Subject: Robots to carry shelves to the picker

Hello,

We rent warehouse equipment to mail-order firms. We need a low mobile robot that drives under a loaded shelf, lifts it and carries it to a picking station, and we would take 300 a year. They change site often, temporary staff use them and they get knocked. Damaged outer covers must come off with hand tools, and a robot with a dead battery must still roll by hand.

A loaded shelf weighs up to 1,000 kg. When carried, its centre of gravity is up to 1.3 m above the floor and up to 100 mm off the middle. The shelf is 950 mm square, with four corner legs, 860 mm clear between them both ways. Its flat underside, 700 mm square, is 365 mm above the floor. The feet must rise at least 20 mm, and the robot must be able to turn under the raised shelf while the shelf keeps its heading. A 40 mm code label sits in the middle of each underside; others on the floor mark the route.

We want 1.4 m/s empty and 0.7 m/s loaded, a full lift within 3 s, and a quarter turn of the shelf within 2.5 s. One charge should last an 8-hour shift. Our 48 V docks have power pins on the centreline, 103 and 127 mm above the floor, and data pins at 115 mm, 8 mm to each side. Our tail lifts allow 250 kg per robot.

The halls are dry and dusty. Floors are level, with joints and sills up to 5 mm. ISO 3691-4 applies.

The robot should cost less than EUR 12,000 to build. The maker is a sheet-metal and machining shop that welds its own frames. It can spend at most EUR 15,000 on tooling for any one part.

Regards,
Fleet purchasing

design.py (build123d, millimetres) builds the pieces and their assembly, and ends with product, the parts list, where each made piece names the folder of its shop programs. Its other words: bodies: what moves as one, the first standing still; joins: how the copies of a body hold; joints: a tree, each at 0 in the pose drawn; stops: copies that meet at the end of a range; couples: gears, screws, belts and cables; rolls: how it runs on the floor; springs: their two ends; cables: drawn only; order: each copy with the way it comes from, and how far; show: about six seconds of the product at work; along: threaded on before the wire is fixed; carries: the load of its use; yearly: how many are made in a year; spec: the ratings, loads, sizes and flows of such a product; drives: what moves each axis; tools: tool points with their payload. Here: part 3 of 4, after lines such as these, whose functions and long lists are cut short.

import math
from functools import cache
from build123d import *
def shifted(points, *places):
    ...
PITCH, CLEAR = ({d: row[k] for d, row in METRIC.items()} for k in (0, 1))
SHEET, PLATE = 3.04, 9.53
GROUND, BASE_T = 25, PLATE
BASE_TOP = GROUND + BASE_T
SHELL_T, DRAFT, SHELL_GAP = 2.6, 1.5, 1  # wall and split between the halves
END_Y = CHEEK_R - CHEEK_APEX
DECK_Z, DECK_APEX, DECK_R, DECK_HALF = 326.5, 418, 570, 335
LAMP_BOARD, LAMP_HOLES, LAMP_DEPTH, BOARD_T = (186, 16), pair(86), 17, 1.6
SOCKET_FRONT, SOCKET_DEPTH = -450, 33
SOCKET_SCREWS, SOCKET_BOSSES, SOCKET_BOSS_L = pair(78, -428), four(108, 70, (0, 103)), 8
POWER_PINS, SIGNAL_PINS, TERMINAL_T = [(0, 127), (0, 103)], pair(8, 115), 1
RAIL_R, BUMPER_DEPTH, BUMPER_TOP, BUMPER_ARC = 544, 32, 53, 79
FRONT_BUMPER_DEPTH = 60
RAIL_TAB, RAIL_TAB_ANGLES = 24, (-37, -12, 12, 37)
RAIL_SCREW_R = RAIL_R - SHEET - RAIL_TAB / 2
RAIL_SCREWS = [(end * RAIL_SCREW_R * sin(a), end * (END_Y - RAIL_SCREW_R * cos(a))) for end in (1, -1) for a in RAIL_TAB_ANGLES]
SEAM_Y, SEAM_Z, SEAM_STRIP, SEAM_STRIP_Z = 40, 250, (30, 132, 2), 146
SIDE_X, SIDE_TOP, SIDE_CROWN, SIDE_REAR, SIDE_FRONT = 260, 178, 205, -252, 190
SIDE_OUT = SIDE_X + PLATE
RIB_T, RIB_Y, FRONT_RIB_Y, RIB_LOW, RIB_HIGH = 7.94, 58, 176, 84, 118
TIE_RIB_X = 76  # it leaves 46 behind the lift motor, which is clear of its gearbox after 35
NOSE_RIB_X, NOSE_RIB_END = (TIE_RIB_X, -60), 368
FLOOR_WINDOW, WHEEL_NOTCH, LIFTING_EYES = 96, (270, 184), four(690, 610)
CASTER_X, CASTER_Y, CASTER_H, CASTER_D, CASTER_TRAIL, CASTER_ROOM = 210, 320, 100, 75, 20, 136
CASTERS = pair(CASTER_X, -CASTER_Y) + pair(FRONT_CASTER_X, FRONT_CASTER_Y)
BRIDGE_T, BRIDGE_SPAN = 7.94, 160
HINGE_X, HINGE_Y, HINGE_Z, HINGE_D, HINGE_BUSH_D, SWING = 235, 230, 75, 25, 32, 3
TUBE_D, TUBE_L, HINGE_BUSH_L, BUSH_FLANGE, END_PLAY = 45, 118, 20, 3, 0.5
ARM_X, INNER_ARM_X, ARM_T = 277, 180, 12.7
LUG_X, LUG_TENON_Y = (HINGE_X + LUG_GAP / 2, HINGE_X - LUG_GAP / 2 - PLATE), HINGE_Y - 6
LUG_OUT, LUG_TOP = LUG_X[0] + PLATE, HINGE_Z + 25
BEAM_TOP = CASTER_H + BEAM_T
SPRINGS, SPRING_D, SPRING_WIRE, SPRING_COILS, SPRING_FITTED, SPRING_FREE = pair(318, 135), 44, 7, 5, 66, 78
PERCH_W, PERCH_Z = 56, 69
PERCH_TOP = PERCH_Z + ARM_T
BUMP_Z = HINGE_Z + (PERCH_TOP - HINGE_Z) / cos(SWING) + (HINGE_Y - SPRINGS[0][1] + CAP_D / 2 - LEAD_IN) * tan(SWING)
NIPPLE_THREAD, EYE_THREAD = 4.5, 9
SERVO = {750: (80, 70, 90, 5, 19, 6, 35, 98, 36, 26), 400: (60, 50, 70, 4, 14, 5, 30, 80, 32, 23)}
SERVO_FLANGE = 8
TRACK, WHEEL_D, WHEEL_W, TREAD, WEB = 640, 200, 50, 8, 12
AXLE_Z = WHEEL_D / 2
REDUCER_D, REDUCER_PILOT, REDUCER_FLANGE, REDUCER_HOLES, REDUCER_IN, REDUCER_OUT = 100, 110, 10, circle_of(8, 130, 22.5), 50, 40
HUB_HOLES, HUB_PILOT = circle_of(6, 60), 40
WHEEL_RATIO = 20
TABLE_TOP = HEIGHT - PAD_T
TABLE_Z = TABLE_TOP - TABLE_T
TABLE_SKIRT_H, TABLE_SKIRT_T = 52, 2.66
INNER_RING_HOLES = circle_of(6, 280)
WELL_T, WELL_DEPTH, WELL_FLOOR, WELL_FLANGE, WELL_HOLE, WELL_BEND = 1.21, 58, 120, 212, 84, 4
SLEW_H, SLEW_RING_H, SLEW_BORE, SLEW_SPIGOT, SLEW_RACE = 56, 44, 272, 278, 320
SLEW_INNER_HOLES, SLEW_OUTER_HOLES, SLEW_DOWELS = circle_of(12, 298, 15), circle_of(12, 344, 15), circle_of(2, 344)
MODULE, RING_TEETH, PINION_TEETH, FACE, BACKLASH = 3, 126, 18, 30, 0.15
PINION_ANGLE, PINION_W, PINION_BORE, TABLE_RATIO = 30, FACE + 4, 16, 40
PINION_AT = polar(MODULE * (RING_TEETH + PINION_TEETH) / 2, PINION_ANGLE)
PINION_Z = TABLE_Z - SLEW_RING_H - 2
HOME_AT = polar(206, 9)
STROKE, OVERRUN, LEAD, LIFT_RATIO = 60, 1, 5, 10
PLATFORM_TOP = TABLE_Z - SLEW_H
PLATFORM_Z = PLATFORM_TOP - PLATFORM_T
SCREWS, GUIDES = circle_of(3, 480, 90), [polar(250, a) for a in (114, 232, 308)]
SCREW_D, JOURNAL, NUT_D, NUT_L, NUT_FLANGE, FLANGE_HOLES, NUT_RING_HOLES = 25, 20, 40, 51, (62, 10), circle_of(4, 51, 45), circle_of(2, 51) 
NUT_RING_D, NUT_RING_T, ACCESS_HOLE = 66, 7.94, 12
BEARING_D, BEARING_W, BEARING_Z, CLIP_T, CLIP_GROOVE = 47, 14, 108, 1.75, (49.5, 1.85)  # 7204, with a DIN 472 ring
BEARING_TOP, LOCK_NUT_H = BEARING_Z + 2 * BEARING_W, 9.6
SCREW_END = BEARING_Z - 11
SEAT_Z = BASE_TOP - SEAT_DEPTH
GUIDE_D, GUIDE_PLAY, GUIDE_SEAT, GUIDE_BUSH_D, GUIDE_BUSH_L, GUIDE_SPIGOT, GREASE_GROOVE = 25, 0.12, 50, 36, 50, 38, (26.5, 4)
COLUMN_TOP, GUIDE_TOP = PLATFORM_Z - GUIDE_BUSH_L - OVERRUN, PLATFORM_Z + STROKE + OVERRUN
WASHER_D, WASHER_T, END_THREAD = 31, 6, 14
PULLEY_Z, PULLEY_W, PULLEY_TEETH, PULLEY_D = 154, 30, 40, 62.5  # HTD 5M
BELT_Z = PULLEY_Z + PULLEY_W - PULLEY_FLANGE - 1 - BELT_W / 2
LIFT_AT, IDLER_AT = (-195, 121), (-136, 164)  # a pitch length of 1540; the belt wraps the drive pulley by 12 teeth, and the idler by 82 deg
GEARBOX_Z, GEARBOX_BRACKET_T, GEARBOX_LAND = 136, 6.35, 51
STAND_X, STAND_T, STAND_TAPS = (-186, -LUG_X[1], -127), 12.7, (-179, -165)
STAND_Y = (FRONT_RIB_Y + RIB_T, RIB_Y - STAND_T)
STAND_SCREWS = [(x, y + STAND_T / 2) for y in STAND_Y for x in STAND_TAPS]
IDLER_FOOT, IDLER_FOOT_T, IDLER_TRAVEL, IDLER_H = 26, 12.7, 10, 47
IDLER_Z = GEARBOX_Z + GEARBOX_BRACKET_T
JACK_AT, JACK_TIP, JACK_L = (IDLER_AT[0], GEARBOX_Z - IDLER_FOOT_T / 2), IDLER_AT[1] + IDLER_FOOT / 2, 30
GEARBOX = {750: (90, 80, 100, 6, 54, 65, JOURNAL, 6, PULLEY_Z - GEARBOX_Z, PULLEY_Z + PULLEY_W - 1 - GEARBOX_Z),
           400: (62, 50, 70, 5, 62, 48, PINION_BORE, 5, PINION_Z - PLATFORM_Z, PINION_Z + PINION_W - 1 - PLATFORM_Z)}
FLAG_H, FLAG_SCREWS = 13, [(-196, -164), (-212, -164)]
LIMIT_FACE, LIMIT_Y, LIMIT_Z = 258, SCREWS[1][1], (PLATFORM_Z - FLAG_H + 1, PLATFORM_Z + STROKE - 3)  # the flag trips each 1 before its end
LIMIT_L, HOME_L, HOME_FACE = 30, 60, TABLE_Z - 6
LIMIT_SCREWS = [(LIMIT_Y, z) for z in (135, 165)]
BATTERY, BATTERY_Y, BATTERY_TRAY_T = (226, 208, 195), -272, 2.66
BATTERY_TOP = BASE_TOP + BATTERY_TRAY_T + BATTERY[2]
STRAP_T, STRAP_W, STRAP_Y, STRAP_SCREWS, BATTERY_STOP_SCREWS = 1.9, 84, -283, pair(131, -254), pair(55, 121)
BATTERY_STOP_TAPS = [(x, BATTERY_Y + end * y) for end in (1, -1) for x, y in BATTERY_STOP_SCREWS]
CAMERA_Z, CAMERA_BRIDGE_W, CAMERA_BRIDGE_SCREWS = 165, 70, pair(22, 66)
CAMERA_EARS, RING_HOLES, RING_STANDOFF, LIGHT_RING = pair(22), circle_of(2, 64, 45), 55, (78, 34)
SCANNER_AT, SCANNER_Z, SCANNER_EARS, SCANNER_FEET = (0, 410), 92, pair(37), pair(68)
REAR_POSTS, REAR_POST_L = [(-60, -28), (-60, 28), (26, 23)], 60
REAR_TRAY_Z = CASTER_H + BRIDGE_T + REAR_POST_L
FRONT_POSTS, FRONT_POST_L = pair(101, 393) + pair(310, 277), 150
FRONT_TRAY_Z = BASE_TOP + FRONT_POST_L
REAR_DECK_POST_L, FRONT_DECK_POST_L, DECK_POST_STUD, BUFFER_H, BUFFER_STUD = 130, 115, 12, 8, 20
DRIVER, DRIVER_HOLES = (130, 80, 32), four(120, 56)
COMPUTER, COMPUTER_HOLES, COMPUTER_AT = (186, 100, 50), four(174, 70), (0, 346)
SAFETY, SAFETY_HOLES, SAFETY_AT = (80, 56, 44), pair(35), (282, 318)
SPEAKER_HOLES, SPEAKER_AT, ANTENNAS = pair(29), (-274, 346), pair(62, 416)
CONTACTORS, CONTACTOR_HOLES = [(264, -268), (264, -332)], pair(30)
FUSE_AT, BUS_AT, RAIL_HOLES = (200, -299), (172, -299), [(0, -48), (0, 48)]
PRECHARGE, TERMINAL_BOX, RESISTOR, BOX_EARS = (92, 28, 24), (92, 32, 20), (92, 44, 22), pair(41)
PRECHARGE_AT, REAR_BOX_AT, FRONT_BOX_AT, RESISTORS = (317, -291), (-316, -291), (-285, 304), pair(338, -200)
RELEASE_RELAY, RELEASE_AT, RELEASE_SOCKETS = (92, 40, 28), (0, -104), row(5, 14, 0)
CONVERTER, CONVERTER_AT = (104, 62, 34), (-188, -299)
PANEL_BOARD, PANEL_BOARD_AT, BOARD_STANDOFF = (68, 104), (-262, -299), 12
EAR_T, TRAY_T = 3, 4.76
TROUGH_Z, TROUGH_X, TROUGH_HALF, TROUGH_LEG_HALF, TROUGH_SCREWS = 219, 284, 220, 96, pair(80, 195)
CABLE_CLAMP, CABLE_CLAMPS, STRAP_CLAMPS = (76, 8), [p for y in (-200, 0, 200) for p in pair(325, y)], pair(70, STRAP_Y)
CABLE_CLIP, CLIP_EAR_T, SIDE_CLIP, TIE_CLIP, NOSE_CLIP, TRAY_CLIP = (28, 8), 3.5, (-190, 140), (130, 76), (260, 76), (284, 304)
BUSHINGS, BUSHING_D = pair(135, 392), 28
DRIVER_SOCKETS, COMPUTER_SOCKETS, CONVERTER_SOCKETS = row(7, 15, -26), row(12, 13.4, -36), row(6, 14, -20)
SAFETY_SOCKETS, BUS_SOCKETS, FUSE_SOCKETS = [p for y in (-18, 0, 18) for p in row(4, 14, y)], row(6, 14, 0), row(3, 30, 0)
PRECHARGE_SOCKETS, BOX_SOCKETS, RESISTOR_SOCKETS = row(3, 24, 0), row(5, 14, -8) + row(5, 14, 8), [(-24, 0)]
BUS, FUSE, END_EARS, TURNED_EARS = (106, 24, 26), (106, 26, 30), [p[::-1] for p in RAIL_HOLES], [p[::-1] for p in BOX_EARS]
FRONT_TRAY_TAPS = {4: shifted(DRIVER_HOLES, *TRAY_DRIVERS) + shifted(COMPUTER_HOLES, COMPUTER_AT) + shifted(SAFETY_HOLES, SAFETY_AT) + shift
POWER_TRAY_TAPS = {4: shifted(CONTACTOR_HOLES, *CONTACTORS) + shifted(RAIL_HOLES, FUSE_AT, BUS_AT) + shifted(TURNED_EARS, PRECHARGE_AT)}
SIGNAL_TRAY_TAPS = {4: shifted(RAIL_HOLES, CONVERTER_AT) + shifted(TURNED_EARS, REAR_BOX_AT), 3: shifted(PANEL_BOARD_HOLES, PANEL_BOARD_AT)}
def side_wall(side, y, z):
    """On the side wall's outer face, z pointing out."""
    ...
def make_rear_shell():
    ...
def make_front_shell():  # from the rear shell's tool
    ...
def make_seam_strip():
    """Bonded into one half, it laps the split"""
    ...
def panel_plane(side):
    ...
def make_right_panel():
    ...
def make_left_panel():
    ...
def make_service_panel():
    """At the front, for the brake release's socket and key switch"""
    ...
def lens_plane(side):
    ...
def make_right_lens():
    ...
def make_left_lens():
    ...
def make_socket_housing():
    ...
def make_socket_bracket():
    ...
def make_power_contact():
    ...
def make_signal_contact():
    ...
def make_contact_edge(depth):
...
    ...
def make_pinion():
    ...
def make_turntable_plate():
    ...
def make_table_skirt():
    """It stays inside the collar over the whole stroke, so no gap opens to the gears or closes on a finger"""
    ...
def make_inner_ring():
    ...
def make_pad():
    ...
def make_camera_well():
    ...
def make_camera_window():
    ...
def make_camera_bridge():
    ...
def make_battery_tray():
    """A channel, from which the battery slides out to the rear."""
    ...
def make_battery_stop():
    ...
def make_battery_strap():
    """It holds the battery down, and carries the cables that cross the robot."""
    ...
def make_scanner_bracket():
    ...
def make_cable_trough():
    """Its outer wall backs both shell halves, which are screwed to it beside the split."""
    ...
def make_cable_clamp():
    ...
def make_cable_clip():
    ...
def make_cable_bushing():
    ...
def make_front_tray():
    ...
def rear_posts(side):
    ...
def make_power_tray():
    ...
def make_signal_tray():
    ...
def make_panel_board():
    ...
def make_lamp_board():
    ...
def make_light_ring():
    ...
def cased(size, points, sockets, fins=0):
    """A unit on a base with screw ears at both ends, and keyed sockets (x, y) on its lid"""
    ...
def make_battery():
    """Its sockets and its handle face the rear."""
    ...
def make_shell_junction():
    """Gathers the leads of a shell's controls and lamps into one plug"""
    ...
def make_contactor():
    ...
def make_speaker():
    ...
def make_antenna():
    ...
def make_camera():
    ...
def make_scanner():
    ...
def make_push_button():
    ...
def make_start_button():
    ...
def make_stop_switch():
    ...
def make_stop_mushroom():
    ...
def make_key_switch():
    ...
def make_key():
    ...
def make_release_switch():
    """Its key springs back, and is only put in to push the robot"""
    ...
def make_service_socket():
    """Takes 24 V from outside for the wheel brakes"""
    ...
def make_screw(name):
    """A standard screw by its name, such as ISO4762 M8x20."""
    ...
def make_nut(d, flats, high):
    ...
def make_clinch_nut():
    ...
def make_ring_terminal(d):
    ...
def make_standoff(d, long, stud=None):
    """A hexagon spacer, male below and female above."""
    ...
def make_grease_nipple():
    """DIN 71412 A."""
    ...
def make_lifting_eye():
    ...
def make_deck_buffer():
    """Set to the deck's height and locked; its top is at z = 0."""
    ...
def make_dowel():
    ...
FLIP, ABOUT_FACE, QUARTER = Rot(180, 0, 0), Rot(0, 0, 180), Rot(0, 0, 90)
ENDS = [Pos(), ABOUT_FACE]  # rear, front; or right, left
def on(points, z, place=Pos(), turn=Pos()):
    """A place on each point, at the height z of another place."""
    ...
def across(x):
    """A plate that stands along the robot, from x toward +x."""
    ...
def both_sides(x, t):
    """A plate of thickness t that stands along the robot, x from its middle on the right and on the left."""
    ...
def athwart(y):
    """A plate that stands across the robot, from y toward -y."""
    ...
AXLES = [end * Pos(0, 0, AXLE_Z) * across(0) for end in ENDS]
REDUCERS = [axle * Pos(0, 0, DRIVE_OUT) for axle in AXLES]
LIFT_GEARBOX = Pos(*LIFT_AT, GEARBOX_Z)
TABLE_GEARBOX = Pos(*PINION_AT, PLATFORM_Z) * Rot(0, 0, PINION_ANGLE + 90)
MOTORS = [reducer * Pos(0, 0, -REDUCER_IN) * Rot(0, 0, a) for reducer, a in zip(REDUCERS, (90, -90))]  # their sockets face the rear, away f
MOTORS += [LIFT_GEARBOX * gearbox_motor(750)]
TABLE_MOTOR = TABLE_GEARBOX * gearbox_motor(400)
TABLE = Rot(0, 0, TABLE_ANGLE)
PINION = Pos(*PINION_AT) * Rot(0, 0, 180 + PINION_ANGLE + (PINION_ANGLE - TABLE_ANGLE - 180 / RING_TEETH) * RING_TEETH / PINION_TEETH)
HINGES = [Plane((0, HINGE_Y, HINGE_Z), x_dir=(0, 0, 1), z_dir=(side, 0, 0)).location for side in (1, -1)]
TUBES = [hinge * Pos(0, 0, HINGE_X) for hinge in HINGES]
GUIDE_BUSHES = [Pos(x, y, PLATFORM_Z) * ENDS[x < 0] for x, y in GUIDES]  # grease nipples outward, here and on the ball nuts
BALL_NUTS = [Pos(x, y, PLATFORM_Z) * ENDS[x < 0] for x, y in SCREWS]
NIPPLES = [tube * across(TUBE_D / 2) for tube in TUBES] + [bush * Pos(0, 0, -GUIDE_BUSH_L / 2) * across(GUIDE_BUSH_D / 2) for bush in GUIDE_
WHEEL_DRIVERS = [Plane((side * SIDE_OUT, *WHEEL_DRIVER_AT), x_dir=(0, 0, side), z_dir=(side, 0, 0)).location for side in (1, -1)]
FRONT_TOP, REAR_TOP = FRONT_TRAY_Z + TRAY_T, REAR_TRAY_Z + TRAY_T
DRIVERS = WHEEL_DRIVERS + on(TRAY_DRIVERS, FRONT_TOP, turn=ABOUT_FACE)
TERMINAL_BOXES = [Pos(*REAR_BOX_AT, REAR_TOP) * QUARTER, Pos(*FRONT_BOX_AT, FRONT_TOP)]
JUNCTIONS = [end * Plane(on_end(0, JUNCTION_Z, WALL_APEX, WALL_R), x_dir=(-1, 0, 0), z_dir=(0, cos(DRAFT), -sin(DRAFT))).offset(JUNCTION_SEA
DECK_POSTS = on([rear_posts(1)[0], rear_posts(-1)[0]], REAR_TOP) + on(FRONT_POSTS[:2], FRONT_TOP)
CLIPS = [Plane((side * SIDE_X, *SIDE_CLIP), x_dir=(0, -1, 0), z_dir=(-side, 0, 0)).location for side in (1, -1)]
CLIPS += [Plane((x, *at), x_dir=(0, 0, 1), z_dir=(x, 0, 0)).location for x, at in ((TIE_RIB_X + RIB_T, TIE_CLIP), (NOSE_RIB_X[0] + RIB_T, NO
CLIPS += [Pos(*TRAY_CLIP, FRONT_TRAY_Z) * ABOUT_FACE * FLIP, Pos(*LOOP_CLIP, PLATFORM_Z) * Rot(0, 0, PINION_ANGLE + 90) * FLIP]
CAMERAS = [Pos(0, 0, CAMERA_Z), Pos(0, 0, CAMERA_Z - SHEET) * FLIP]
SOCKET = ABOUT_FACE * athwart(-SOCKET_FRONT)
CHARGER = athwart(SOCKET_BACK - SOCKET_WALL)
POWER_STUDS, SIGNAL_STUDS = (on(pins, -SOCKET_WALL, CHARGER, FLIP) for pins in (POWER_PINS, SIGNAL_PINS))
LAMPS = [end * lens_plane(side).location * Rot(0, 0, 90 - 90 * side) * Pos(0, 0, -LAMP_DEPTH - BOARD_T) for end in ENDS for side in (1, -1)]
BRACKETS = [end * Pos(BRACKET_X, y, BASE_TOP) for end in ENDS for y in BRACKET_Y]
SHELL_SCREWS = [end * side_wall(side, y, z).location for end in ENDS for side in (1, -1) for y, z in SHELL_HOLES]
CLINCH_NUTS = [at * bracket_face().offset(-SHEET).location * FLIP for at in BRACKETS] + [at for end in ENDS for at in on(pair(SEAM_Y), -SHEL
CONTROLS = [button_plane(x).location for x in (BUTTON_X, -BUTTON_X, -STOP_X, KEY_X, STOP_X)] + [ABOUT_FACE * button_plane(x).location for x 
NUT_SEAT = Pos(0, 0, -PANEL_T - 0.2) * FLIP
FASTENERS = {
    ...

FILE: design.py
    "Gearbox bracket screw": ("ISO4762 M6x16", on(STAND_SCREWS, IDLER_Z)),
    "Jack screw": (f"ISO4762 M6x{JACK_L}", on([JACK_AT], 0, athwart(JACK_TIP + JACK_L), FLIP)),
    "Idler screw": ("ISO4762 M8x65", on([IDLER_AT], IDLER_Z + IDLER_H)),
    "End screw": ("ISO10642 M6x16", on(GUIDES, GUIDE_TOP + WASHER_T) + on([LIFT_AT], PULLEY_Z + PULLEY_W + WASHER_T) + on([PINION_AT], PINION_Z + PINION_W + WASHER_T)),
    "Nut ring screw": ("ISO4762 M6x16", on(shifted(NUT_RING_HOLES, *SCREWS), PLATFORM_Z)),
    "Nut flange screw": ("ISO4762 M6x35", on(shifted(FLANGE_HOLES, *SCREWS), PLATFORM_TOP)),
    "Bush screw": ("ISO4762 M6x25", on(shifted(FLANGE_HOLES, *GUIDES), PLATFORM_TOP)),
    "Table gearbox screw": ("ISO4762 M5x30", on(pinion_screws(), PLATFORM_TOP)),
    "Table motor screw": ("ISO4762 M4x16", on(servo_holes(400), -SERVO_FLANGE, TABLE_MOTOR, FLIP)),
    "Slewing ring screw": ("ISO4762 M8x55", on(SLEW_INNER_HOLES, PLATFORM_TOP + SLEW_RING_H)),
    "Turntable screw": ("ISO10642 M8x25", on(SLEW_OUTER_HOLES, TABLE_TOP - SHEET, TABLE)),
    "Inner ring screw": ("ISO10642 M3x10", on(INNER_RING_HOLES, TABLE_TOP, TABLE)),
    "Home flag screw": ("ISO4762 M5x10", on([HOME_AT], TABLE_Z, TABLE, FLIP)),
    "Limit flag screw": ("ISO4762 M6x10", on(FLAG_SCREWS, PLATFORM_Z - STRAP_T, turn=FLIP)),
    "Limit plate screw": ("ISO4762 M5x12", on(LIMIT_SCREWS, -SIDE_OUT - SHEET, across(0), FLIP)),
    "Trough screw": ("ISO4762 M5x10", [at for end in ENDS for at in on(TROUGH_SCREWS, SIDE_OUT + SHEET, end * across(0))]),
    "Camera bridge screw": ("ISO4762 M5x10", [at for end in ENDS for at in on(CAMERA_BRIDGE_SCREWS, RIB_T + SHEET, end * athwart(-RIB_Y))]),
    "Camera screw": ("ISO4762 M3x6", on(CAMERA_EARS, EAR_T, CAMERAS[0]) + on(CAMERA_EARS, EAR_T, CAMERAS[1] * QUARTER)),
    "Board screw": ("ISO4762 M3x6", [at for camera in CAMERAS for at in on(RING_HOLES, RING_STANDOFF + BOARD_T, camera)] + on(SIGNAL_TRAY_TAPS[3], REAR_TOP + BOARD_STANDOFF + BOARD_T)),
    "Battery stop screw": ("ISO4762 M6x10", on(BATTERY_STOP_TAPS, BASE_TOP + SHEET)),
    "Strap screw": ("ISO4762 M6x10", on(STRAP_SCREWS, FRONT_TRAY_Z + STRAP_T)),
    "Socket screw": ("ISO4762 M5x10", on(SOCKET_SCREWS, BASE_TOP + SHEET)),
    "Socket housing screw": ("TAPPING 2.9x9.5", on(SOCKET_BOSSES, SOCKET_DEPTH + SOCKET_BOSS_L + SHEET, SOCKET)),
    "Scanner bracket screw": ("ISO4762 M5x10", on(shifted(SCANNER_FEET, SCANNER_AT), BASE_TOP + SHEET)),
    "Scanner screw": ("ISO4762 M3x6", on(shifted(SCANNER_EARS, SCANNER_AT), SCANNER_Z + EAR_T)),
    "Tray screw": ("ISO4762 M6x12", on(rear_posts(1)[1:] + rear_posts(-1)[1:], REAR_TOP) + on(FRONT_POSTS[2:], FRONT_TOP)),
    "Wheel driver screw": ("ISO4762 M4x10", [at for driver in WHEEL_DRIVERS for at in on(DRIVER_HOLES, EAR_T, driver)]),
    "Unit screw": ("ISO4762 M4x8", on(FRONT_TRAY_TAPS[4], FRONT_TOP + EAR_T) + on(POWER_TRAY_TAPS[4] + SIGNAL_TRAY_TAPS[4], REAR_TOP + EAR_T)),
    "Resistor screw": ("ISO4762 M4x10", on(shifted(TURNED_EARS, *RESISTORS), BASE_TOP + EAR_T)),
    "Relay screw": ("ISO4762 M4x10", on(shifted(BOX_EARS, RELEASE_AT), BASE_TOP + EAR_T)),
    "Clip screw": ("ISO4762 M4x8", [clip * Pos(0, 0, CLIP_EAR_T) for clip in CLIPS]),
    "Rail screw": ("ISO4762 M5x10", on(RAIL_SCREWS, BASE_TOP + SHEET)),
    "Shell bracket screw": ("ISO4762 M6x10", [bracket * Pos(0, 0, SHEET) for bracket in BRACKETS]),
    "Shell screw": ("ISO7380 M5x8", SHELL_SCREWS),
    "Lamp screw": ("TAPPING 2.9x9.5", [at for lamp in LAMPS for at in on(LAMP_HOLES, 0, lamp, FLIP)]),
}


def each(places, piece):
    return [place * piece for place in places]


def screws(name):
    return each(FASTENERS[name][1], make_screw(FASTENERS[name][0]))


if __name__ == "__main__":
    assembly = Compound(children=[
        Pos(0, 0, GROUND) * make_base_plate(),  # Base plate-1
        *each(both_sides(SIDE_X, PLATE), make_side_plate()),  # Side plate
        *each([athwart(y) for y in (-RIB_Y, RIB_Y + RIB_T, FRONT_RIB_Y + RIB_T)], make_cross_rib()),  # Cross rib
        *each([across(x) for x in NOSE_RIB_X], make_nose_rib()),  # Nose rib
        across(TIE_RIB_X) * make_tie_rib(),  # Tie rib-1
        *each([athwart(y + STAND_T) for y in STAND_Y], make_gearbox_stand()),  # Gearbox stand
        *each([at for x in LUG_X for at in both_sides(x, PLATE)], make_hinge_lug()),  # Hinge lug
        *each(on(CASTERS[:2], CASTER_H), make_caster_bridge()),  # Caster bridge
        *each([end * Pos(0, END_Y, BASE_TOP) for end in ENDS], make_bumper_rail()),  # Bumper rail
        *each([end * Pos(0, END_Y, BASE_TOP) * Rot(0, 0, a) * Pos(0, -RAIL_SCREW_R) for end in ENDS for a in RAIL_TAB_ANGLES], make_rail_tab()),  # Rail tab
        *each(on(LIFTING_EYES, BASE_TOP), make_lifting_eye()),  # Lifting eye
        Pos(0, BATTERY_Y, BASE_TOP) * make_battery_tray(),  # Battery tray-1

        *each([Pos(*CASTERS[2], CASTER_H), Pos(*CASTERS[3], BEAM_TOP) * Rot(0, 180, 0)], make_caster_beam()),  # Caster beam
        *each([at * Pos(HINGE_Y, HINGE_Z) for at in both_sides(ARM_X, ARM_T)], make_swing_arm()),  # Swing arm
        *each([at * Pos(HINGE_Y, HINGE_Z) for at in both_sides(INNER_ARM_X, ARM_T)], make_inner_arm()),  # Inner arm
        *each([at * end for at, end in zip(on(SPRINGS, PERCH_Z), ENDS)], make_spring_perch()),  # Spring perch
        *each(TUBES, make_hinge_tube()),  # Hinge tube
        *each(NIPPLES, make_grease_nipple()),  # Grease nipple
        *each([tube * end * Pos(0, 0, -TUBE_L / 2) for tube in TUBES for end in (Pos(), FLIP)], make_hinge_bush()),  # Hinge bush
        *each([hinge * Pos(0, 0, LUG_OUT) for hinge in HINGES], make_hinge_pin()),  # Hinge pin
        *each(both_sides(LUG_OUT, SHEET), make_pin_keeper()),  # Pin keeper
        *each(on(SPRINGS, BASE_TOP), make_spring_post()),  # Spring post
        *each(on(SPRINGS, PERCH_TOP), make_spring()),  # Spring
        *each(on(SPRINGS, BUMP_Z), make_spring_cap()),  # Spring cap
        *each(on(CASTERS, CASTER_H), make_caster_plate()),  # Caster plate
        *each(on(CASTERS, CASTER_H), make_caster_fork()),  # Caster fork
        *each(on(shifted(CASTERS, (0, -CASTER_TRAIL)), CASTER_D / 2, turn=Rot(0, 90, 0)), make_caster_wheels()),  # Caster wheels
        *each(REDUCERS, make_reducer_housing()),  # Reducer housing
        *each(REDUCERS, make_reducer_output()),  # Reducer output
        *each(MOTORS[:2], make_input_hub(750)),  # Reducer input
        *each(MOTORS, make_servo_stator(750)),  # Servo stator
        *each(MOTORS, make_servo_rotor(750)),  # Servo rotor
        *each(MOTORS, make_servo_brake(750)),  # Servo brake
        *each(MOTORS, make_servo_encoder(750)),  # Servo encoder
        *each([axle * Pos(0, 0, TRACK / 2) for axle in AXLES], make_wheel_hub()),  # Wheel hub
        *each([axle * Pos(0, 0, TRACK / 2) for axle in AXLES], make_tyre()),  # Tyre
        *each(on(SCREWS, SEAT_Z), make_pedestal()),  # Pedestal
        *each(on(SCREWS, BEARING_Z) + on(SCREWS, BEARING_Z + BEARING_W), make_bearing_inner()),  # Bearing inner ring
        *each(on(SCREWS, BEARING_Z) + on(SCREWS, BEARING_Z + BEARING_W), make_bearing_outer()),  # Bearing outer ring
        *each(on(SCREWS, BEARING_TOP), make_circlip()),  # Circlip
        *each(on(SCREWS, BEARING_Z), make_lock_nut()),  # Lock nut
        *each(on(SCREWS, BEARING_TOP), make_pulley_spacer()),  # Pulley spacer
        *each(on(SCREWS, 0), make_ball_screw()),  # Ball screw
        *each(on(SCREWS, PULLEY_Z + PULLEY_W / 2), make_pulley_key()),  # Pulley key
        *each(on(SCREWS + [LIFT_AT], PULLEY_Z), make_pulley()),  # Pulley
        *each(BALL_NUTS, make_ball_nut()),  # Ball nut
        *each(on(SCREWS, PLATFORM_Z - NUT_FLANGE[1] - NUT_RING_T), make_nut_ring()),  # Nut ring
        Pos(0, 0, BELT_Z) * make_belt(),  # Belt-1
        Pos(0, 0, GEARBOX_Z) * make_gearbox_bracket(),  # Gearbox bracket-1
        LIFT_GEARBOX * make_gearbox_housing(750),  # Lift gearbox-1
        LIFT_GEARBOX * make_gearbox_shaft(750),  # Lift gearbox shaft-1
        MOTORS[2] * make_input_hub(750),  # Lift gearbox input-1
        Pos(*IDLER_AT, GEARBOX_Z - IDLER_FOOT_T) * make_idler_foot(),  # Idler foot-1
        Pos(*IDLER_AT, IDLER_Z) * make_idler_sleeve(),  # Idler sleeve-1
        Pos(*IDLER_AT, IDLER_Z) * make_idler_roller(),  # Idler roller-1
        athwart(STAND_Y[0] + STAND_T) * Pos(*JACK_AT) * FLIP * make_nut(6, 10, 3),  # Jack nut-1
        *each(on(GUIDES, SEAT_Z), make_guide_column()),  # Guide column
        *each(on(GUIDES, COLUMN_TOP - GUIDE_SEAT), make_guide_post()),  # Guide post
        *each(GUIDE_BUSHES, make_guide_bush()),  # Guide bush
        *each([at * Pos(0, 0, -WASHER_T) for at in FASTENERS["End screw"][1]], make_end_washer()),  # End washer
        Pos(0, 0, PLATFORM_Z) * make_platform(),  # Platform-1
        Pos(0, 0, PLATFORM_Z) * make_limit_flag(),  # Limit flag-1
        across(-SIDE_OUT - SHEET) * make_limit_plate(),  # Limit plate-1
        *each(on([(LIMIT_Y, z) for z in LIMIT_Z], -LIMIT_FACE, across(0)), make_proximity_switch(LIMIT_L)),  # Limit sensor
        Pos(*HOME_AT, HOME_FACE) * make_proximity_switch(HOME_L),  # Home sensor-1
        *each([*on([(LIMIT_Y, z) for z in LIMIT_Z], -SIDE_OUT - SHEET, across(0), FLIP), Pos(*HOME_AT, PLATFORM_TOP)], make_nut(8, 13, 4)),  # Sensor nut
        TABLE_GEARBOX * make_gearbox_housing(400),  # Table gearbox-1
        PINION * Pos(0, 0, PLATFORM_Z) * make_gearbox_shaft(400),  # Table gearbox shaft-1
        TABLE_MOTOR * make_input_hub(400),  # Table gearbox input-1
        TABLE_MOTOR * make_servo_stator(400),  # Table stator-1
        TABLE_MOTOR * make_servo_rotor(400),  # Table rotor-1
        TABLE_MOTOR * make_servo_brake(400),  # Table brake-1
        TABLE_MOTOR * make_servo_encoder(400),  # Table encoder-1
        PINION * Pos(0, 0, PINION_Z) * make_pinion(),  # Pinion-1
        Pos(0, 0, PLATFORM_TOP) * make_slewing_inner(),  # Slewing inner ring-1
        TABLE * Pos(0, 0, TABLE_Z - SLEW_RING_H) * make_slewing_gear(),  # Slewing gear ring-1
        *each(on(SLEW_DOWELS, TABLE_Z - 12, TABLE), make_dowel()),  # Dowel
        TABLE * Pos(0, 0, TABLE_Z) * make_turntable_plate(),  # Turntable plate-1
        Pos(0, 0, TABLE_Z - TABLE_SKIRT_H) * make_table_skirt(),  # Table skirt-1
        TABLE * Pos(0, 0, TABLE_TOP - SHEET) * make_inner_ring(),  # Inner ring-1
        *each([TABLE * end * Pos(0, 0, TABLE_TOP) for end in ENDS], make_pad()),  # Pad
        Pos(0, 0, TABLE_TOP - SHEET - WELL_DEPTH) * make_camera_well(),  # Camera well-1
        Pos(0, 0, TABLE_TOP - SHEET - WELL_DEPTH) * make_camera_window(),  # Camera window-1
        Pos() * make_camera_bridge(),  # Camera bridge-1
        *each([CAMERAS[0], CAMERAS[1] * QUARTER], make_camera()),  # Camera
        *each([at for camera in CAMERAS for at in on(RING_HOLES, 0, camera)], make_standoff(3, RING_STANDOFF)),  # Ring standoff
        *each([camera * Pos(0, 0, RING_STANDOFF) for camera in CAMERAS], make_light_ring()),  # Light ring
        Pos(0, BATTERY_Y, BASE_TOP + BATTERY_TRAY_T) * make_battery(),  # Battery-1
        *each([Pos(0, BATTERY_Y, BASE_TOP) * end for end in ENDS], make_battery_stop()),  # Battery stop
        Pos(0, STRAP_Y, FRONT_TRAY_Z) * make_battery_strap(),  # Battery strap-1
        *each(ENDS, make_cable_trough()),  # Cable trough
        *each(on(CABLE_CLAMPS, TROUGH_Z) + on(STRAP_CLAMPS, BATTERY_TOP + STRAP_T, turn=QUARTER), make_cable_clamp()),  # Cable clamp
        *each(CLIPS, make_cable_clip()),  # Cable clip
        *each(on(BUSHINGS, FRONT_TOP), make_cable_bushing()),  # Cable bushing
        *each(on(rear_posts(1) + rear_posts(-1), CASTER_H + BRIDGE_T), make_standoff(6, REAR_POST_L)),  # Rear standoff
        *each(on(FRONT_POSTS + STRAP_SCREWS, BASE_TOP), make_standoff(6, FRONT_POST_L)),  # Long standoff
        *each(DECK_POSTS[:2], make_standoff(6, REAR_DECK_POST_L, DECK_POST_STUD)),  # Rear deck post
        *each(DECK_POSTS[2:], make_standoff(6, FRONT_DECK_POST_L, DECK_POST_STUD)),  # Front deck post
        *each([at * Pos(0, 0, long) for at, long in zip(DECK_POSTS, 2 * [REAR_DECK_POST_L] + 2 * [FRONT_DECK_POST_L])], make_nut(6, 10, 3)),  # Buffer nut
        *each([Pos(at.position.X, at.position.Y, DECK_Z - SHELL_T) for at in DECK_POSTS], make_deck_buffer()),  # Deck buffer
        Pos(0, 0, REAR_TRAY_Z) * make_power_tray(),  # Power tray-1
        Pos(0, 0, REAR_TRAY_Z) * make_signal_tray(),  # Signal tray-1
        Pos(0, 0, FRONT_TRAY_Z) * make_front_tray(),  # Front tray-1
        *each(DRIVERS, cased(DRIVER, DRIVER_HOLES, DRIVER_SOCKETS, 10)),  # Servo driver
        Pos(*COMPUTER_AT, FRONT_TOP) * ABOUT_FACE * cased(COMPUTER, COMPUTER_HOLES, COMPUTER_SOCKETS, 13),  # Computer-1
        Pos(*SAFETY_AT, FRONT_TOP) * cased(SAFETY, SAFETY_HOLES, SAFETY_SOCKETS),  # Safety controller-1
        Pos(*SPEAKER_AT, FRONT_TOP) * make_speaker(),  # Speaker-1
        *each(on(ANTENNAS, FRONT_TOP), make_antenna()),  # Antenna
        *each(on(ANTENNAS, FRONT_TRAY_Z, turn=FLIP), make_nut(6, 10, 3)),  # Antenna nut
        *each(on(CONTACTORS, REAR_TOP), make_contactor()),  # Contactor
        Pos(*FUSE_AT, REAR_TOP) * QUARTER * cased(FUSE, END_EARS, FUSE_SOCKETS),  # Fuse holder-1
        Pos(*BUS_AT, REAR_TOP) * QUARTER * cased(BUS, END_EARS, BUS_SOCKETS),  # Distribution block-1
        Pos(*CONVERTER_AT, REAR_TOP) * QUARTER * cased(CONVERTER, END_EARS, CONVERTER_SOCKETS, 7),  # Converter-1
        Pos(*PRECHARGE_AT, REAR_TOP) * QUARTER * cased(PRECHARGE, BOX_EARS, PRECHARGE_SOCKETS),  # Pre-charge unit-1
        *each(on(RESISTORS, BASE_TOP, turn=QUARTER), cased(RESISTOR, BOX_EARS, RESISTOR_SOCKETS, 2)),  # Brake resistor
        Pos(*RELEASE_AT, BASE_TOP) * cased(RELEASE_RELAY, BOX_EARS, RELEASE_SOCKETS),  # Brake release relay-1
        *each(TERMINAL_BOXES, cased(TERMINAL_BOX, BOX_EARS, BOX_SOCKETS)),  # Terminal box
        *each(JUNCTIONS, make_shell_junction()),  # Shell junction
        *each(on(SIGNAL_TRAY_TAPS[3], REAR_TOP), make_standoff(3, BOARD_STANDOFF)),  # Board standoff
        Pos(*PANEL_BOARD_AT, REAR_TOP + BOARD_STANDOFF) * make_panel_board(),  # Panel board-1
        Pos(*SCANNER_AT, BASE_TOP) * make_scanner_bracket(),  # Scanner bracket-1
        Pos(*SCANNER_AT, SCANNER_Z) * make_scanner(),  # Scanner-1
        Pos() * make_socket_bracket(),  # Socket bracket-1
        SOCKET * make_socket_housing(),  # Socket housing-1
        *each(on(POWER_PINS, 0, CHARGER), make_power_contact()),  # Power contact
        *each(on(SIGNAL_PINS, 0, CHARGER), make_signal_contact()),  # Signal contact
        *each([stud * Pos(0, 0, z) for z in (0, 3 + TERMINAL_T) for stud in POWER_STUDS], make_nut(6, 10, 3)),  # Power nut
        *each([stud * Pos(0, 0, z) for z in (0, 2.4 + TERMINAL_T) for stud in SIGNAL_STUDS], make_nut(3, 5.5, 2.4)),  # Signal nut
        *each([stud * Pos(0, 0, 3) for stud in POWER_STUDS], make_ring_terminal(6)),  # Power terminal
        *each([stud * end * Pos(0, 0, 2.4) for stud, end in zip(SIGNAL_STUDS, ENDS)], make_ring_terminal(3)),  # Signal terminal
        Pos(0, END_Y, GROUND) * make_contact_edge(BUMPER_DEPTH),  # Bumper-1
        ABOUT_FACE * Pos(0, END_Y, GROUND) * make_contact_edge(FRONT_BUMPER_DEPTH),  # Front bumper-1
        *each(BRACKETS, make_shell_bracket()),  # Shell bracket
        *each(CLINCH_NUTS, make_clinch_nut()),  # Clinch nut
        Pos() * make_rear_shell(),  # Rear shell-1
        ABOUT_FACE * make_front_shell(),  # Front shell-1
        *each([end * side_wall(1, 0, SEAM_STRIP_Z).offset(-SHELL_T).location * FLIP for end in ENDS], make_seam_strip()),  # Seam strip
        panel_plane(1).location * make_right_panel(),  # Right panel-1
        *each([end * panel_plane(-1).location for end in ENDS], make_left_panel()),  # Left panel
        ABOUT_FACE * panel_plane(1).location * make_service_panel(),  # Service panel-1
        *each([end * lens_plane(1).location for end in ENDS], make_right_lens()),  # Right lens
        *each([end * lens_plane(-1).location for end in ENDS], make_left_lens()),  # Left lens
        *each(LAMPS, make_lamp_board()),  # Lamp board
        *each(CONTROLS[:2] + CONTROLS[6:7], make_push_button()),  # Push button
        CONTROLS[2] * make_start_button(),  # Start button-1
        CONTROLS[3] * make_key_switch(),  # Key switch-1
        CONTROLS[3] * make_key(),  # Key knob-1
        *each(CONTROLS[4:6], make_stop_switch()),  # Stop switch
        *each(CONTROLS[4:6], make_stop_mushroom()),  # Stop mushroom
        CONTROLS[7] * make_release_switch(),  # Brake release switch-1
        CONTROLS[8] * make_service_socket(),  # Service socket-1
        *each([at * NUT_SEAT for at in CONTROLS], make_nut(22, 26, 4)),  # Panel nut
        *screws("Caster screw"),  # Caster screw
        *screws("Keeper screw"),  # Keeper screw
        *screws("Spring post screw"),  # Spring post screw
        *screws("Spring cap screw"),  # Spring cap screw
        *screws("Reducer screw"),  # Reducer screw
        *screws("Motor screw"),  # Motor screw
        *screws("Wheel screw"),  # Wheel screw
        *screws("Pedestal screw"),  # Pedestal screw
        *screws("Column screw"),  # Column screw
        *screws("Lift gearbox screw"),  # Lift gearbox screw
        *screws("Gearbox bracket screw"),  # Gearbox bracket screw
        *screws("Jack screw"),  # Jack screw
        *screws("Idler screw"),  # Idler screw
        *screws("End screw"),  # End screw
        *screws("Nut ring screw"),  # Nut ring screw
        *screws("Nut flange screw"),  # Nut flange screw
        *screws("Bush screw"),  # Bush screw
        *screws("Table gearbox screw"),  # Table gearbox screw
        *screws("Table motor screw"),  # Table motor screw
        *screws("Slewing ring screw"),  # Slewing ring screw
        *screws("Turntable screw"),  # Turntable screw
        *screws("Inner ring screw"),  # Inner ring screw
        *screws("Home flag screw"),  # Home flag screw
        *screws("Limit flag screw"),  # Limit flag screw
        *screws("Limit plate screw"),  # Limit plate screw
        *screws("Trough screw"),  # Trough screw
        *screws("Camera bridge screw"),  # Camera bridge screw
        *screws("Camera screw"),  # Camera screw
        *screws("Board screw"),  # Board screw
        *screws("Battery stop screw"),  # Battery stop screw
        *screws("Strap screw"),  # Strap screw
        *screws("Socket screw"),  # Socket screw
        *screws("Socket housing screw"),  # Socket housing screw
        *screws("Scanner bracket screw"),  # Scanner bracket screw
        *screws("Scanner screw"),  # Scanner screw
        *screws("Tray screw"),  # Tray screw
        *screws("Wheel driver screw"),  # Wheel driver screw
        *screws("Unit screw"),  # Unit screw
        *screws("Resistor screw"),  # Resistor screw
        *screws("Relay screw"),  # Relay screw
        *screws("Clip screw"),  # Clip screw
        *screws("Rail screw"),  # Rail screw
        *screws("Shell bracket screw"),  # Shell bracket screw
        *screws("Shell screw"),  # Shell screw
        *screws("Lamp screw"),  # Lamp screw
    ])


# ---------------------------------------------------------------- product
def n(name, *numbers):
    """Copies of a piece by their numbers."""
    return [f"{name}-{k}" for k in numbers]


def run(name, last=None, first=1):
    """Copies first to last of a piece; all of them for a kind of screw."""
    return n(name, *range(first, (last or len(FASTENERS[name][1])) + 1))


def batch(name, size, k):
    """The k-th set of so many copies."""
    return run(name, size * k, size * (k - 1) + 1)


def way(place, sign=1):
    return list(Plane(place).z_dir * sign)


def spot(place, *at):
    return tuple((place * Pos(*at)).position)


X, Y, Z, MINUS_X, MINUS_Y, MINUS_Z = [1, 0, 0], [0, 1, 0], [0, 0, 1], [-1, 0, 0], [0, -1, 0], [0, 0, -1]
SIDES = ((1, X), (2, MINUS_X))


def put(copies, towards=Z, travel=330):
    return {"put": [copies] if isinstance(copies, str) else copies, "from": towards, "travel": travel}


def drive_in(name, size=None, k=1):
    """The step that drives a kind of screw, or its k-th set, along its axis."""
    standard, places = FASTENERS[name]
    size = size or len(places)
    return put(batch(name, size, k), way(places[size * (k - 1)]), float(standard.split("x")[1]) + 3)


def group(name, steps, towards=Z, travel=330):
    return [{"group": name, "steps": steps}, put("@" + name, towards, travel)]


STEEL, FRAME_PAINT, ALU, BENT_ALU = "mild steel S235", "black paint", "aluminium 6061-T6", "aluminium 5052-H32"
MADE = {
    (STEEL, FRAME_PAINT): ["Base plate", "Side plate", "Cross rib", "Nose rib", "Tie rib", "Hinge lug", "Caster bridge", "Bumper rail", "Battery tray", "Caster beam", "Swing arm",
                           "Inner arm", "Hinge tube", "Spring perch", "Gearbox stand", "Rail tab"],
    (STEEL, "zinc steel"): ["Pin keeper", "Battery stop", "Limit flag", "Nut ring", "Gearbox bracket", "Idler foot", "Platform", "Limit plate", "Camera bridge", "Battery strap", "Scanner bracket", "Socket bracket", "Shell bracket"],
    ("free-cutting steel 11SMnPb30", "zinc steel"): ["Spring post", "Spring cap", "Pedestal", "Pulley spacer", "End washer"],
    ("steel C45", "chrome"): ["Hinge pin", "Guide post"],
    ("case-hardening steel 16MnCr5", "blackened steel"): ["Pinion"],
    ("phosphor bronze", "bronze"): ["Hinge bush", "Guide bush"],
    ("spring steel", "blackened steel"): ["Spring"],
    (ALU, "aluminium"): ["Wheel hub", "Guide column"],
    (ALU, "#444548 paint"): ["Turntable plate", "Inner ring"],
    (BENT_ALU, "#444548 paint"): ["Table skirt"],
    ("aluminium 1050-H14", "#0c0c0c paint"): ["Camera well"],
    (BENT_ALU, "aluminium"): ["Cable trough", "Power tray", "Signal tray", "Front tray"],
    (BENT_ALU, "#141516 paint"): ["Right panel", "Left panel", "Service panel"],
    ("TPU", "#2c2c2e plastic"): ["Tyre"],
    ("rubber NBR", "#48494b rubber"): ["Pad"],
    ("acrylic", "clear"): ["Camera window"],
    ("ABS", "#f1f3f0 paint"): ["Rear shell", "Front shell"],
    ("ABS", "white plastic"): ["Seam strip"],
    ("PC", "#b9c0c2 frosted plastic"): ["Right lens", "Left lens"],
    ("PA6-GF30 V0", "#101011 plastic"): ["Socket housing"],
    ("brass C360", "silver"): ["Power contact", "Signal contact"],
    ("FR4", "green plastic"): ["Panel board", "Lamp board", "Light ring"],
}
# Bought units: each part with its finish and grams
BOUGHT = {
    "twin-wheel swivel castor 75 mm, 20 offset, polyurethane, 400 kg": {"Caster plate": ("zinc steel", 560), "Caster fork": ("zinc steel", 480), "Caster wheels": ("#2c2c2e plastic", 800)},
    "planetary wheel reducer 20:1, 130 Nm, flange output on sealed taper rollers, 7 kN radial": {"Reducer housing": ("steel", 3900), "Reducer output": ("steel", 1700), "Reducer input": ("steel", 140)},
    "servo motor 48 V 750 W 3000 rpm 2.39 Nm, 80 flange, 24 V spring brake, multi-turn encoder": {"Servo stator": ("black paint", 1900), "Servo rotor": ("steel", 850), "Servo brake": ("dark grey paint", 650), "Servo encoder": ("black plastic", 100)},
    "servo motor 48 V 400 W 3000 rpm 1.27 Nm, 60 flange, 24 V spring brake, encoder": {"Table stator": ("black paint", 950), "Table rotor": ("steel", 400), "Table brake": ("dark grey paint", 380), "Table encoder": ("black plastic", 70)},
    "right-angle hypoid gearbox 10:1, size 90, 60 Nm": {"Lift gearbox": ("aluminium", 2300), "Lift gearbox shaft": ("steel", 700), "Lift gearbox input": ("steel", 140)},
    "right-angle planetary gearbox 40:1, size 62, 50 Nm": {"Table gearbox": ("aluminium", 1300), "Table gearbox shaft": ("steel", 420), "Table gearbox input": ("steel", 100)},
    "ball screw 2505 with wipered flange nut, grease nipple and machined end": {"Ball screw": ("steel", 660), "Ball nut": ("steel", 420)},
    "angular-contact ball bearing 7204-2RS, 20 x 47 x 14": {"Bearing inner ring": ("steel", 40), "Bearing outer ring": ("steel", 70)},
    "sealed four-point ball slewing bearing, bore 272, 126 outer teeth of module 3": {"Slewing inner ring": ("steel", 7800), "Slewing gear ring": ("steel", 9650)},
    "belt idler roller 64 mm on sealed ball bearings": {"Idler sleeve": ("steel", 150), "Idler roller": ("steel", 380)},
    "timing pulley HTD 40-5M-20, bore 20 with keyway": {"Pulley": ("blackened steel", 520)},
    "timing belt HTD 1540-5M-20, endless polyurethane with steel cords": {"Belt": ("black rubber", 150)},
    "internal retaining ring (circlip) DIN 472 47 x 1.75": {"Circlip": ("blackened steel", 7)},
    "self-locking slotted nut GUK M20 x 1": {"Lock nut": ("steel", 19)},
    "parallel key DIN 6885 6 x 6 x 22": {"Pulley key": ("steel", 6)},
    "inductive proximity sensor M8 x 1 x 30, 2 mm range, 24 V": {"Limit sensor": ("nickel", 15)},
    "thin lock nut M8 x 1, ISO 8675": {"Sensor nut": ("nickel", 3)},
    "inductive proximity sensor M8 x 1 x 60, 2 mm range, 24 V": {"Home sensor": ("nickel", 22)},
    "code-reading camera with lens and strobe output, 12 V 3 W": {"Camera": ("black paint", 130)},
    "LiFePO4 battery 48 V 30 Ah with BMS protection, thermistor and fused, switched charge port, 100 A peak, steel case with handle": {"Battery": ("#28487c paint", 19000)},
    "servo driver 48 V, 20 A, 60 A peak, CANopen, two-channel STO, quick-stop input, encoder output, braking chopper, brake output with its own supply input": {"Servo driver": ("dark grey paint", 450)},
    "fanless control computer 24 V 25 W with gyro, CAN, Ethernet, Wi-Fi and two camera ports fed from a 12 V input": {"Computer": ("aluminium", 1100)},
    "safety controller 24 V 3 W, two channels, with speed monitor, STO outputs and delayed 6 A relay outputs": {"Safety controller": ("#e2b714 plastic", 240)},
    "speaker 8 ohm 3 W": {"Speaker": ("black plastic", 70)},
    "Wi-Fi stub antenna with M6 stud and lead": {"Antenna": ("black plastic", 18)},
    "DC contactor 48 V 100 A, 24 V coil, with mirror contact": {"Contactor": ("black plastic", 200)},
    "pre-charge unit 48 V: relay, 22 ohm resistor and ready contact, 24 V control": {"Pre-charge unit": ("black plastic", 80)},
    "aluminium-housed braking resistor 2 ohm 100 W, 2 kJ pulse": {"Brake resistor": ("aluminium", 160)},
    "plug-in terminal box with ten keyed sockets": {"Terminal box": ("grey plastic", 60)},
    "self-adhesive junction box with seven keyed sockets and one 24-pole socket": {"Shell junction": ("grey plastic", 40)},
    "fuse holder 58 V with 80 A main fuse and 7.5 A auxiliary fuse": {"Fuse holder": ("black plastic", 110)},
    "two-pole distribution block 58 V 125 A with four 35 A blade fuses": {"Distribution block": ("grey plastic", 130)},
    "DC-DC converter 48 V to 24 V 6 A and 12 V 3 A": {"Converter": ("aluminium", 380)},
    "laser scanner 24 V 4 W": {"Scanner": ("black plastic", 280)},
    "self-adhesive EPDM safety contact edge 32 x 28 with switch strip": {"Bumper": ("#151617 rubber", 480)},
    "self-adhesive EPDM safety contact edge 60 x 28 with switch strip": {"Front bumper": ("#151617 rubber", 640)},
    "metal push button switch 22 mm, 24 V": {"Push button": ("stainless steel", 40)},
    "green push button switch 22 mm, 24 V": {"Start button": ("#2f8f7c plastic", 30)},
    "key-operated main switch 22 mm, 48 V 3 A": {"Key switch": ("stainless steel", 70), "Key knob": ("#2a2b2c plastic", 18)},
    "emergency stop switch 22 mm, 40 mm mushroom, 2 NC": {"Stop switch": ("black plastic", 40), "Stop mushroom": ("#c0202a plastic", 15)},
    "relay module 24 V 6 A, four force-guided changeover contacts and a monitoring contact, two diode-coupled inputs": {"Brake release relay": ("grey plastic", 110)},
    "spring-return key switch 22 mm, 24 V 3 A": {"Brake release switch": ("stainless steel", 55)},
    "keyed three-pole panel socket 22 mm, 24 V 5 A": {"Service socket": ("black plastic", 20)},
    "grease nipple DIN 71412 A M6": {"Grease nipple": ("zinc steel", 3)},
    "lifting eye bolt M8 x 9, 140 kg": {"Lifting eye": ("zinc steel", 50)},
    "rubber buffer 18 x 8 on an M6 x 20 stud": {"Deck buffer": ("black rubber", 8)},
    "ring terminal M6 for 6 mm2": {"Power terminal": ("tin", 1.5)},
    "ring terminal M3 for 0.5 mm2": {"Signal terminal": ("tin", 0.4)},
    "self-adhesive nylon flat cable clamp 76 x 8": {"Cable clamp": ("grey plastic", 4)},
    "screw-on nylon flat cable clip 28 x 8 with foam pad": {"Cable clip": ("grey plastic", 2)},
    "nylon cable bushing for a 28 hole": {"Cable bushing": ("black plastic", 2)},
    "panel nut M22 x 1": {"Panel nut": ("nickel", 6)},
    "hexagon standoff M3 x 55": {"Ring standoff": ("brass", 11)},
    "hexagon standoff M3 x 12": {"Board standoff": ("brass", 2.5)},
    "hexagon standoff M6 x 60": {"Rear standoff": ("zinc steel", 39)},
    "hexagon standoff M6 x 115": {"Front deck post": ("zinc steel", 76)},
    "hexagon standoff M6 x 130": {"Rear deck post": ("zinc steel", 86)},
    "hexagon standoff M6 x 150": {"Long standoff": ("zinc steel", 100)},
}


def threads(points, d, z0, z1, place=Pos(), male=False, pitch=None):
    return [{"male": male, "d": d, "pitch": pitch or PITCH[d], "from": spot(place, x, y, z0), "to": spot(place, x, y, z1)} for x, y in points]


def standoff_threads(d, long, stud=None):
    return threads(AXIS, d, 0, -(stud or d + 1), male=True) + threads(AXIS, d, long, long - 2 * d - 1)


def gearbox_threads(watts):
    return threads(gearbox_holes(watts), GEARBOX[watts][3], 0, -12) + threads(servo_holes(watts), SERVO[watts][3], 0, 12, gearbox_motor(watts))


AXIS = [(0, 0)]
BARREL = threads(AXIS, 22, 0, -14, male=True, pitch=1)

THREADS = {
    "Reducer housing": threads(servo_holes(750), 5, -REDUCER_IN, 12 - REDUCER_IN),
    "Reducer output": threads(HUB_HOLES, 8, REDUCER_OUT, REDUCER_OUT - 16),
    "Lift gearbox": gearbox_threads(750), "Lift gearbox shaft": threads(AXIS, 6, GEARBOX[750][9], GEARBOX[750][9] - END_THREAD),
    "Table gearbox": gearbox_threads(400), "Table gearbox shaft": threads(AXIS, 6, GEARBOX[400][9], GEARBOX[400][9] - END_THREAD),
    "Ball screw": threads(AXIS, JOURNAL, BEARING_Z + 2, SCREW_END, male=True, pitch=1), "Lock nut": threads(AXIS, JOURNAL, 0, -LOCK_NUT_H, pitch=1),
    "Slewing gear ring": threads(SLEW_OUTER_HOLES, 8, SLEW_RING_H, SLEW_RING_H - 20),
    "Limit sensor": threads(AXIS, 8, -LIMIT_L, 0, male=True, pitch=1), "Home sensor": threads(AXIS, 8, -HOME_L, 0, male=True, pitch=1),
    "Sensor nut": threads(AXIS, 8, 0, 4, pitch=1), "Antenna": threads(AXIS, 6, 0, -10, male=True),
    "Push button": BARREL, "Start button": BARREL, "Key switch": BARREL, "Stop switch": BARREL, "Brake release switch": BARREL, "Service socket": BARREL,
    "Panel nut": threads(AXIS, 22, 0, 4, pitch=1),
    "Ring standoff": standoff_threads(3, RING_STANDOFF), "Board standoff": standoff_threads(3, BOARD_STANDOFF),
    "Rear standoff": standoff_threads(6, REAR_POST_L), "Long standoff": standoff_threads(6, FRONT_POST_L),
    "Rear deck post": standoff_threads(6, REAR_DECK_POST_L, DECK_POST_STUD), "Front deck post": standoff_threads(6, FRONT_DECK_POST_L, DECK_POST_STUD),
    "Deck buffer": threads(AXIS, 6, -BUFFER_H, -BUFFER_H - BUFFER_STUD, male=True),
    "Grease nipple": threads(AXIS, 6, 0, -NIPPLE_THREAD, male=True), "Lifting eye": threads(AXIS, 8, 0, -EYE_THREAD, male=True),
}
PIECES = {name: {"folder": name.lower().replace(" ", "_"), "material": material, "finish": finish} for (material, finish), names in MADE.items() for name in names}
PIECES |= {name: {"bought": unit, "finish": finish, "grams": grams} for unit, parts in BOUGHT.items() for name, (finish, grams) in parts.items()}
PIECES |= {name: {"bought": standard} for name, (standard, _) in FASTENERS.items()}
PIECES |= {"Dowel": {"bought": "ISO2338 8x20"}, "Antenna nut": {"bought": "ISO4035 M6"}, "Power nut": {"bought": "ISO4035 M6"}, "Signal nut": {"bought": "ISO4032 M3"},
           "Jack nut": {"bought": "ISO4035 M6"}, "Buffer nut": {"bought": "ISO4035 M6"}, "Clinch nut": {"bought": "CLINCH M5"}}
for name, listed in THREADS.items():
    PIECES[name]["threads"] = listed
PIECES["Circlip"] |= {"material": "spring steel", "flexible": True}
PIECES["Belt"]["material"] = "TPU"
PIECES["Bumper"]["material"] = PIECES["Front bumper"]["material"] = "rubber EPDM"

THREE, FOUR, HANDS = (1, 2, 3), (1, 2, 3, 4), ((1, "right"), (2, "left"))
BODIES = {
    "frame": ["Base plate-1"],
    **{f"{side} sub-frame": [f"{name}-{k}" for name in ("Caster beam", "Swing arm", "Inner arm", "Hinge tube", "Spring perch", "Grease nipple", "Reducer housing", "Servo stator", "Servo brake", "Servo encoder")]
       + [f"Caster plate-{k + 2}", *batch("Hinge bush", 2, k), *batch("Caster screw", 4, k + 2), *batch("Reducer screw", 8, k), *batch("Motor screw", 4, k)] for k, side in HANDS},
    **{f"caster fork {k}": n("Caster fork", k) for k in FOUR},
    **{f"caster wheels {k}": n("Caster wheels", k) for k in FOUR},
    **{f"{side} wheel": [f"Reducer output-{k}", f"Wheel hub-{k}", f"Tyre-{k}", *batch("Wheel screw", 6, k)] for k, side in HANDS},
    **{f"{side} rotor": [f"Servo rotor-{k}", f"Reducer input-{k}"] for k, side in HANDS},
    **{f"lift screw {k}": [f"{name}-{k}" for name in ("Ball screw", "Pulley", "Pulley key", "Pulley spacer", "Lock nut")] + n("Bearing inner ring", k, k + 3) for k in THREE},
    "lift pulley": ["Lift gearbox shaft-1", "Pulley-4", "End washer-4", "End screw-4"],
    "lift rotor": ["Servo rotor-3", "Lift gearbox input-1"],
    "idler": ["Idler roller-1"],
    "platform": ["Platform-1", *run("Ball nut", 3), *run("Guide bush", 3), *run("Nut flange screw"), *run("Nut ring", 3), *run("Nut ring screw"), *run("Bush screw"), *run("Grease nipple", 5, 3),
                 "Limit flag-1", *run("Limit flag screw"), "Cable clip-7", "Clip screw-7", "Home sensor-1", "Sensor nut-3", "Table gearbox-1", "Table stator-1",
                 "Table brake-1", "Table encoder-1", *run("Table gearbox screw"), *run("Table motor screw"), "Slewing inner ring-1", *run("Slewing ring screw")],
    "pinion": ["Table gearbox shaft-1", "Pinion-1", "End washer-5", "End screw-5"],
    "table rotor": ["Table rotor-1", "Table gearbox input-1"],
    "turntable": ["Slewing gear ring-1", *run("Dowel", 2), "Turntable plate-1", "Table skirt-1", "Inner ring-1", *run("Pad", 2), "Camera well-1", "Camera window-1",
                  *run("Turntable screw"), *run("Inner ring screw"), "Home flag screw-1"],
}


def hinge(name, base, at, axis, **more):
    return {"name": name, "type": "hinge", "on": base, "moves": name, "at": list(at), "axis": axis, **more}


JOINTS = [
    hinge("right wheel", "right sub-frame", (TRACK / 2, 0, AXLE_Z), X),
    hinge("left wheel", "left sub-frame", (-TRACK / 2, 0, AXLE_Z), X),
    {"name": "lift", "type": "slide", "on": "frame", "moves": "platform", "at": [0, 0, PLATFORM_Z], "axis": Z, "range": [0, STROKE]},
    hinge("turntable", "platform", (0, 0, TABLE_Z), Z),
    *[hinge(f"{side} sub-frame", "frame", TUBES[k - 1].position, X, range=[-SWING, SWING]) for k, side in HANDS],
    *[hinge(f"caster fork {k}", base, (x, y, CASTER_H), Z) for k, (x, y), base in zip(FOUR, CASTERS, ("frame", "frame", "right sub-frame", "left sub-frame"))],
    *[hinge(f"caster wheels {k}", f"caster fork {k}", (x, y - CASTER_TRAIL, CASTER_D / 2), X) for k, (x, y) in zip(FOUR, CASTERS)],
    hinge("right rotor", "right sub-frame", MOTORS[0].position, X),
    hinge("left rotor", "left sub-frame", MOTORS[1].position, X),
    *[hinge(f"lift screw {k}", "frame", (x, y, BEARING_Z), Z) for k, (x, y) in zip(THREE, SCREWS)],
    hinge("lift pulley", "frame", (*LIFT_AT, GEARBOX_Z), Z),
    hinge("lift rotor", "frame", MOTORS[2].position, X),
    hinge("idler", "frame", (*IDLER_AT, PULLEY_Z), Z),
    hinge("pinion", "platform", (*PINION_AT, PINION_Z), Z),
    hinge("table rotor", "platform", TABLE_MOTOR.position, way(TABLE_MOTOR)),
]
COUPLES = [
    *[{"follows": f"{side} rotor", "drive": f"{side} wheel", "ratio": WHEEL_RATIO, "between": [f"Reducer input-{k}", f"Reducer output-{k}"], "unit": True} for k, side in HANDS],
    *[{"follows": f"lift screw {k}", "drive": "lift", "ratio": -360 / LEAD, "between": [f"Ball screw-{k}", f"Ball nut-{k}"], "unit": True} for k in THREE],
    {"follows": "lift pulley", "drive": "lift screw 2", "between": ["Pulley-4", "Pulley-2"], "belt": "Belt-1"},  # the one belt drives all three screws
    {"follows": "idler", "drive": "lift screw 1", "between": ["Idler roller-1", "Pulley-1"], "belt": "Belt-1", "crossed": True},
    {"follows": "lift rotor", "drive": "lift pulley", "ratio": LIFT_RATIO, "between": ["Lift gearbox input-1", "Lift gearbox shaft-1"], "unit": True},
    {"follows": "pinion", "drive": "turntable", "ratio": -RING_TEETH / PINION_TEETH, "between": ["Pinion-1", "Slewing gear ring-1"]},
    {"follows": "table rotor", "drive": "pinion", "ratio": TABLE_RATIO, "between": ["Table gearbox input-1", "Table gearbox shaft-1"], "unit": True},
]
ON_BASE = [*run("Side plate", 2), *run("Cross rib", 3), *run("Nose rib", 2), "Tie rib-1", *run("Gearbox stand", 2), *run("Hinge lug", 4), *run("Caster bridge", 2), "Battery tray-1"]
JOINS = [
    *[[copy, "Base plate-1", "weld"] for copy in ON_BASE],  # MIG fillets throughout
    *[[rib, side, "weld"] for rib in run("Cross rib", 3) for side in run("Side plate", 2)],
    *[[copy, "Cross rib-3", "weld"] for copy in (*run("Nose rib", 2), *n("Hinge lug", 3, 4), "Gearbox stand-1")],
    ["Gearbox stand-2", "Cross rib-2", "weld"],
    *[[f"Side plate-{k}", f"Caster bridge-{k}", "weld"] for k in (1, 2)],
    *[["Tie rib-1", rib, "weld"] for rib in n("Cross rib", 2, 3)],
    *[[f"{arm}-{k}", f"{other}-{k}", "weld"] for k in (1, 2) for arm in ("Swing arm", "Inner arm") for other in ("Caster beam", "Hinge tube")],
    *[[f"Spring perch-{k}", f"Swing arm-{k}", "weld"] for k in (1, 2)],
    *[[tab, f"Bumper rail-{k}", "weld"] for k in (1, 2) for tab in batch("Rail tab", 4, k)],
    ["Table skirt-1", "Turntable plate-1", "weld"],  # TIG stitches on the inside
    *[[bush, f"Hinge tube-{k}", "press"] for k in (1, 2) for bush in batch("Hinge bush", 2, k)],
    *[[f"Guide post-{k}", f"Guide column-{k}", "press"] for k in THREE],
    *[[f"Clinch nut-{k}", f"Shell bracket-{k}", "press"] for k in range(1, 9)],
    *[[nut, f"Cable trough-{k}", "press"] for k in (1, 2) for nut in batch("Clinch nut", 2, k + 4)],
    *[[bushing, "Front tray-1", "press"] for bushing in run("Cable bushing", 2)],
    *[[f"Circlip-{k}", f"Pedestal-{k}", "snap"] for k in THREE],
    *[[dowel, "Slewing gear ring-1", "press"] for dowel in run("Dowel", 2)],
    *[[f"Tyre-{k}", f"Wheel hub-{k}", "overmould"] for k in (1, 2)],
    *[[pad, "Turntable plate-1", "glue"] for pad in run("Pad", 2)],
    ["Camera window-1", "Camera well-1", "glue"],
    *[[f"Cable clamp-{k}", f"Cable trough-{2 - k % 2}" if k < 7 else "Battery strap-1", "glue"] for k in range(1, 9)],
    ["Bumper-1", "Bumper rail-1", "glue"], ["Front bumper-1", "Bumper rail-2", "glue"],
    *[[copy, "Rear shell-1", "glue"] for copy in ("Right panel-1", "Left panel-1", "Right lens-1", "Left lens-1", "Seam strip-1", "Shell junction-1")],
    *[[copy, "Front shell-1", "glue"] for copy in ("Service panel-1", "Left panel-2", "Right lens-2", "Left lens-2", "Seam strip-2", "Shell junction-2")],
]


def caster(k):
    return [f"Caster plate-{k}", f"Caster fork-{k}", f"Caster wheels-{k}"]


def servo(k):
    return [put([f"Servo {part}-{k}" for part in ("stator", "rotor", "brake", "encoder")], way(MOTORS[k - 1], -1), 50), drive_in("Motor screw", 4, k)]


def sub_frame(k, side):
    inward = [-v for v in side]
    rocker = [put(f"Caster beam-{k}"), put([f"Swing arm-{k}", f"Inner arm-{k}"], Z, 80), put(f"Hinge tube-{k}", side, 120), put(f"Spring perch-{k}", side, 30),
              put(f"Hinge bush-{2 * k - 1}", inward, 30), put(f"Hinge bush-{2 * k}", side, 30), put(f"Grease nipple-{k}", Z, 20), put(caster(k + 2), MINUS_Z, 60), drive_in("Caster screw", 4, k + 2)]
    return [*group(f"sub-frame {k}", rocker), put(f"Hinge pin-{k}", side, 150), put(f"Pin keeper-{k}", Z, 60), drive_in("Keeper screw", 2, k)]


def wheel_drive(k, side):
    module = [put([f"Reducer {part}-{k}" for part in ("housing", "output", "input")]), *servo(k)]
    wheel = [put(f"Wheel hub-{k}"), {"put": [f"Tyre-{k}"], "in_place": "poured"}]  # cast onto the primed hub
    return [*group(f"drive module {k}", module, side), drive_in("Reducer screw", 8, k), *group(f"wheel {k}", wheel, side, 100), drive_in("Wheel screw", 6, k)]
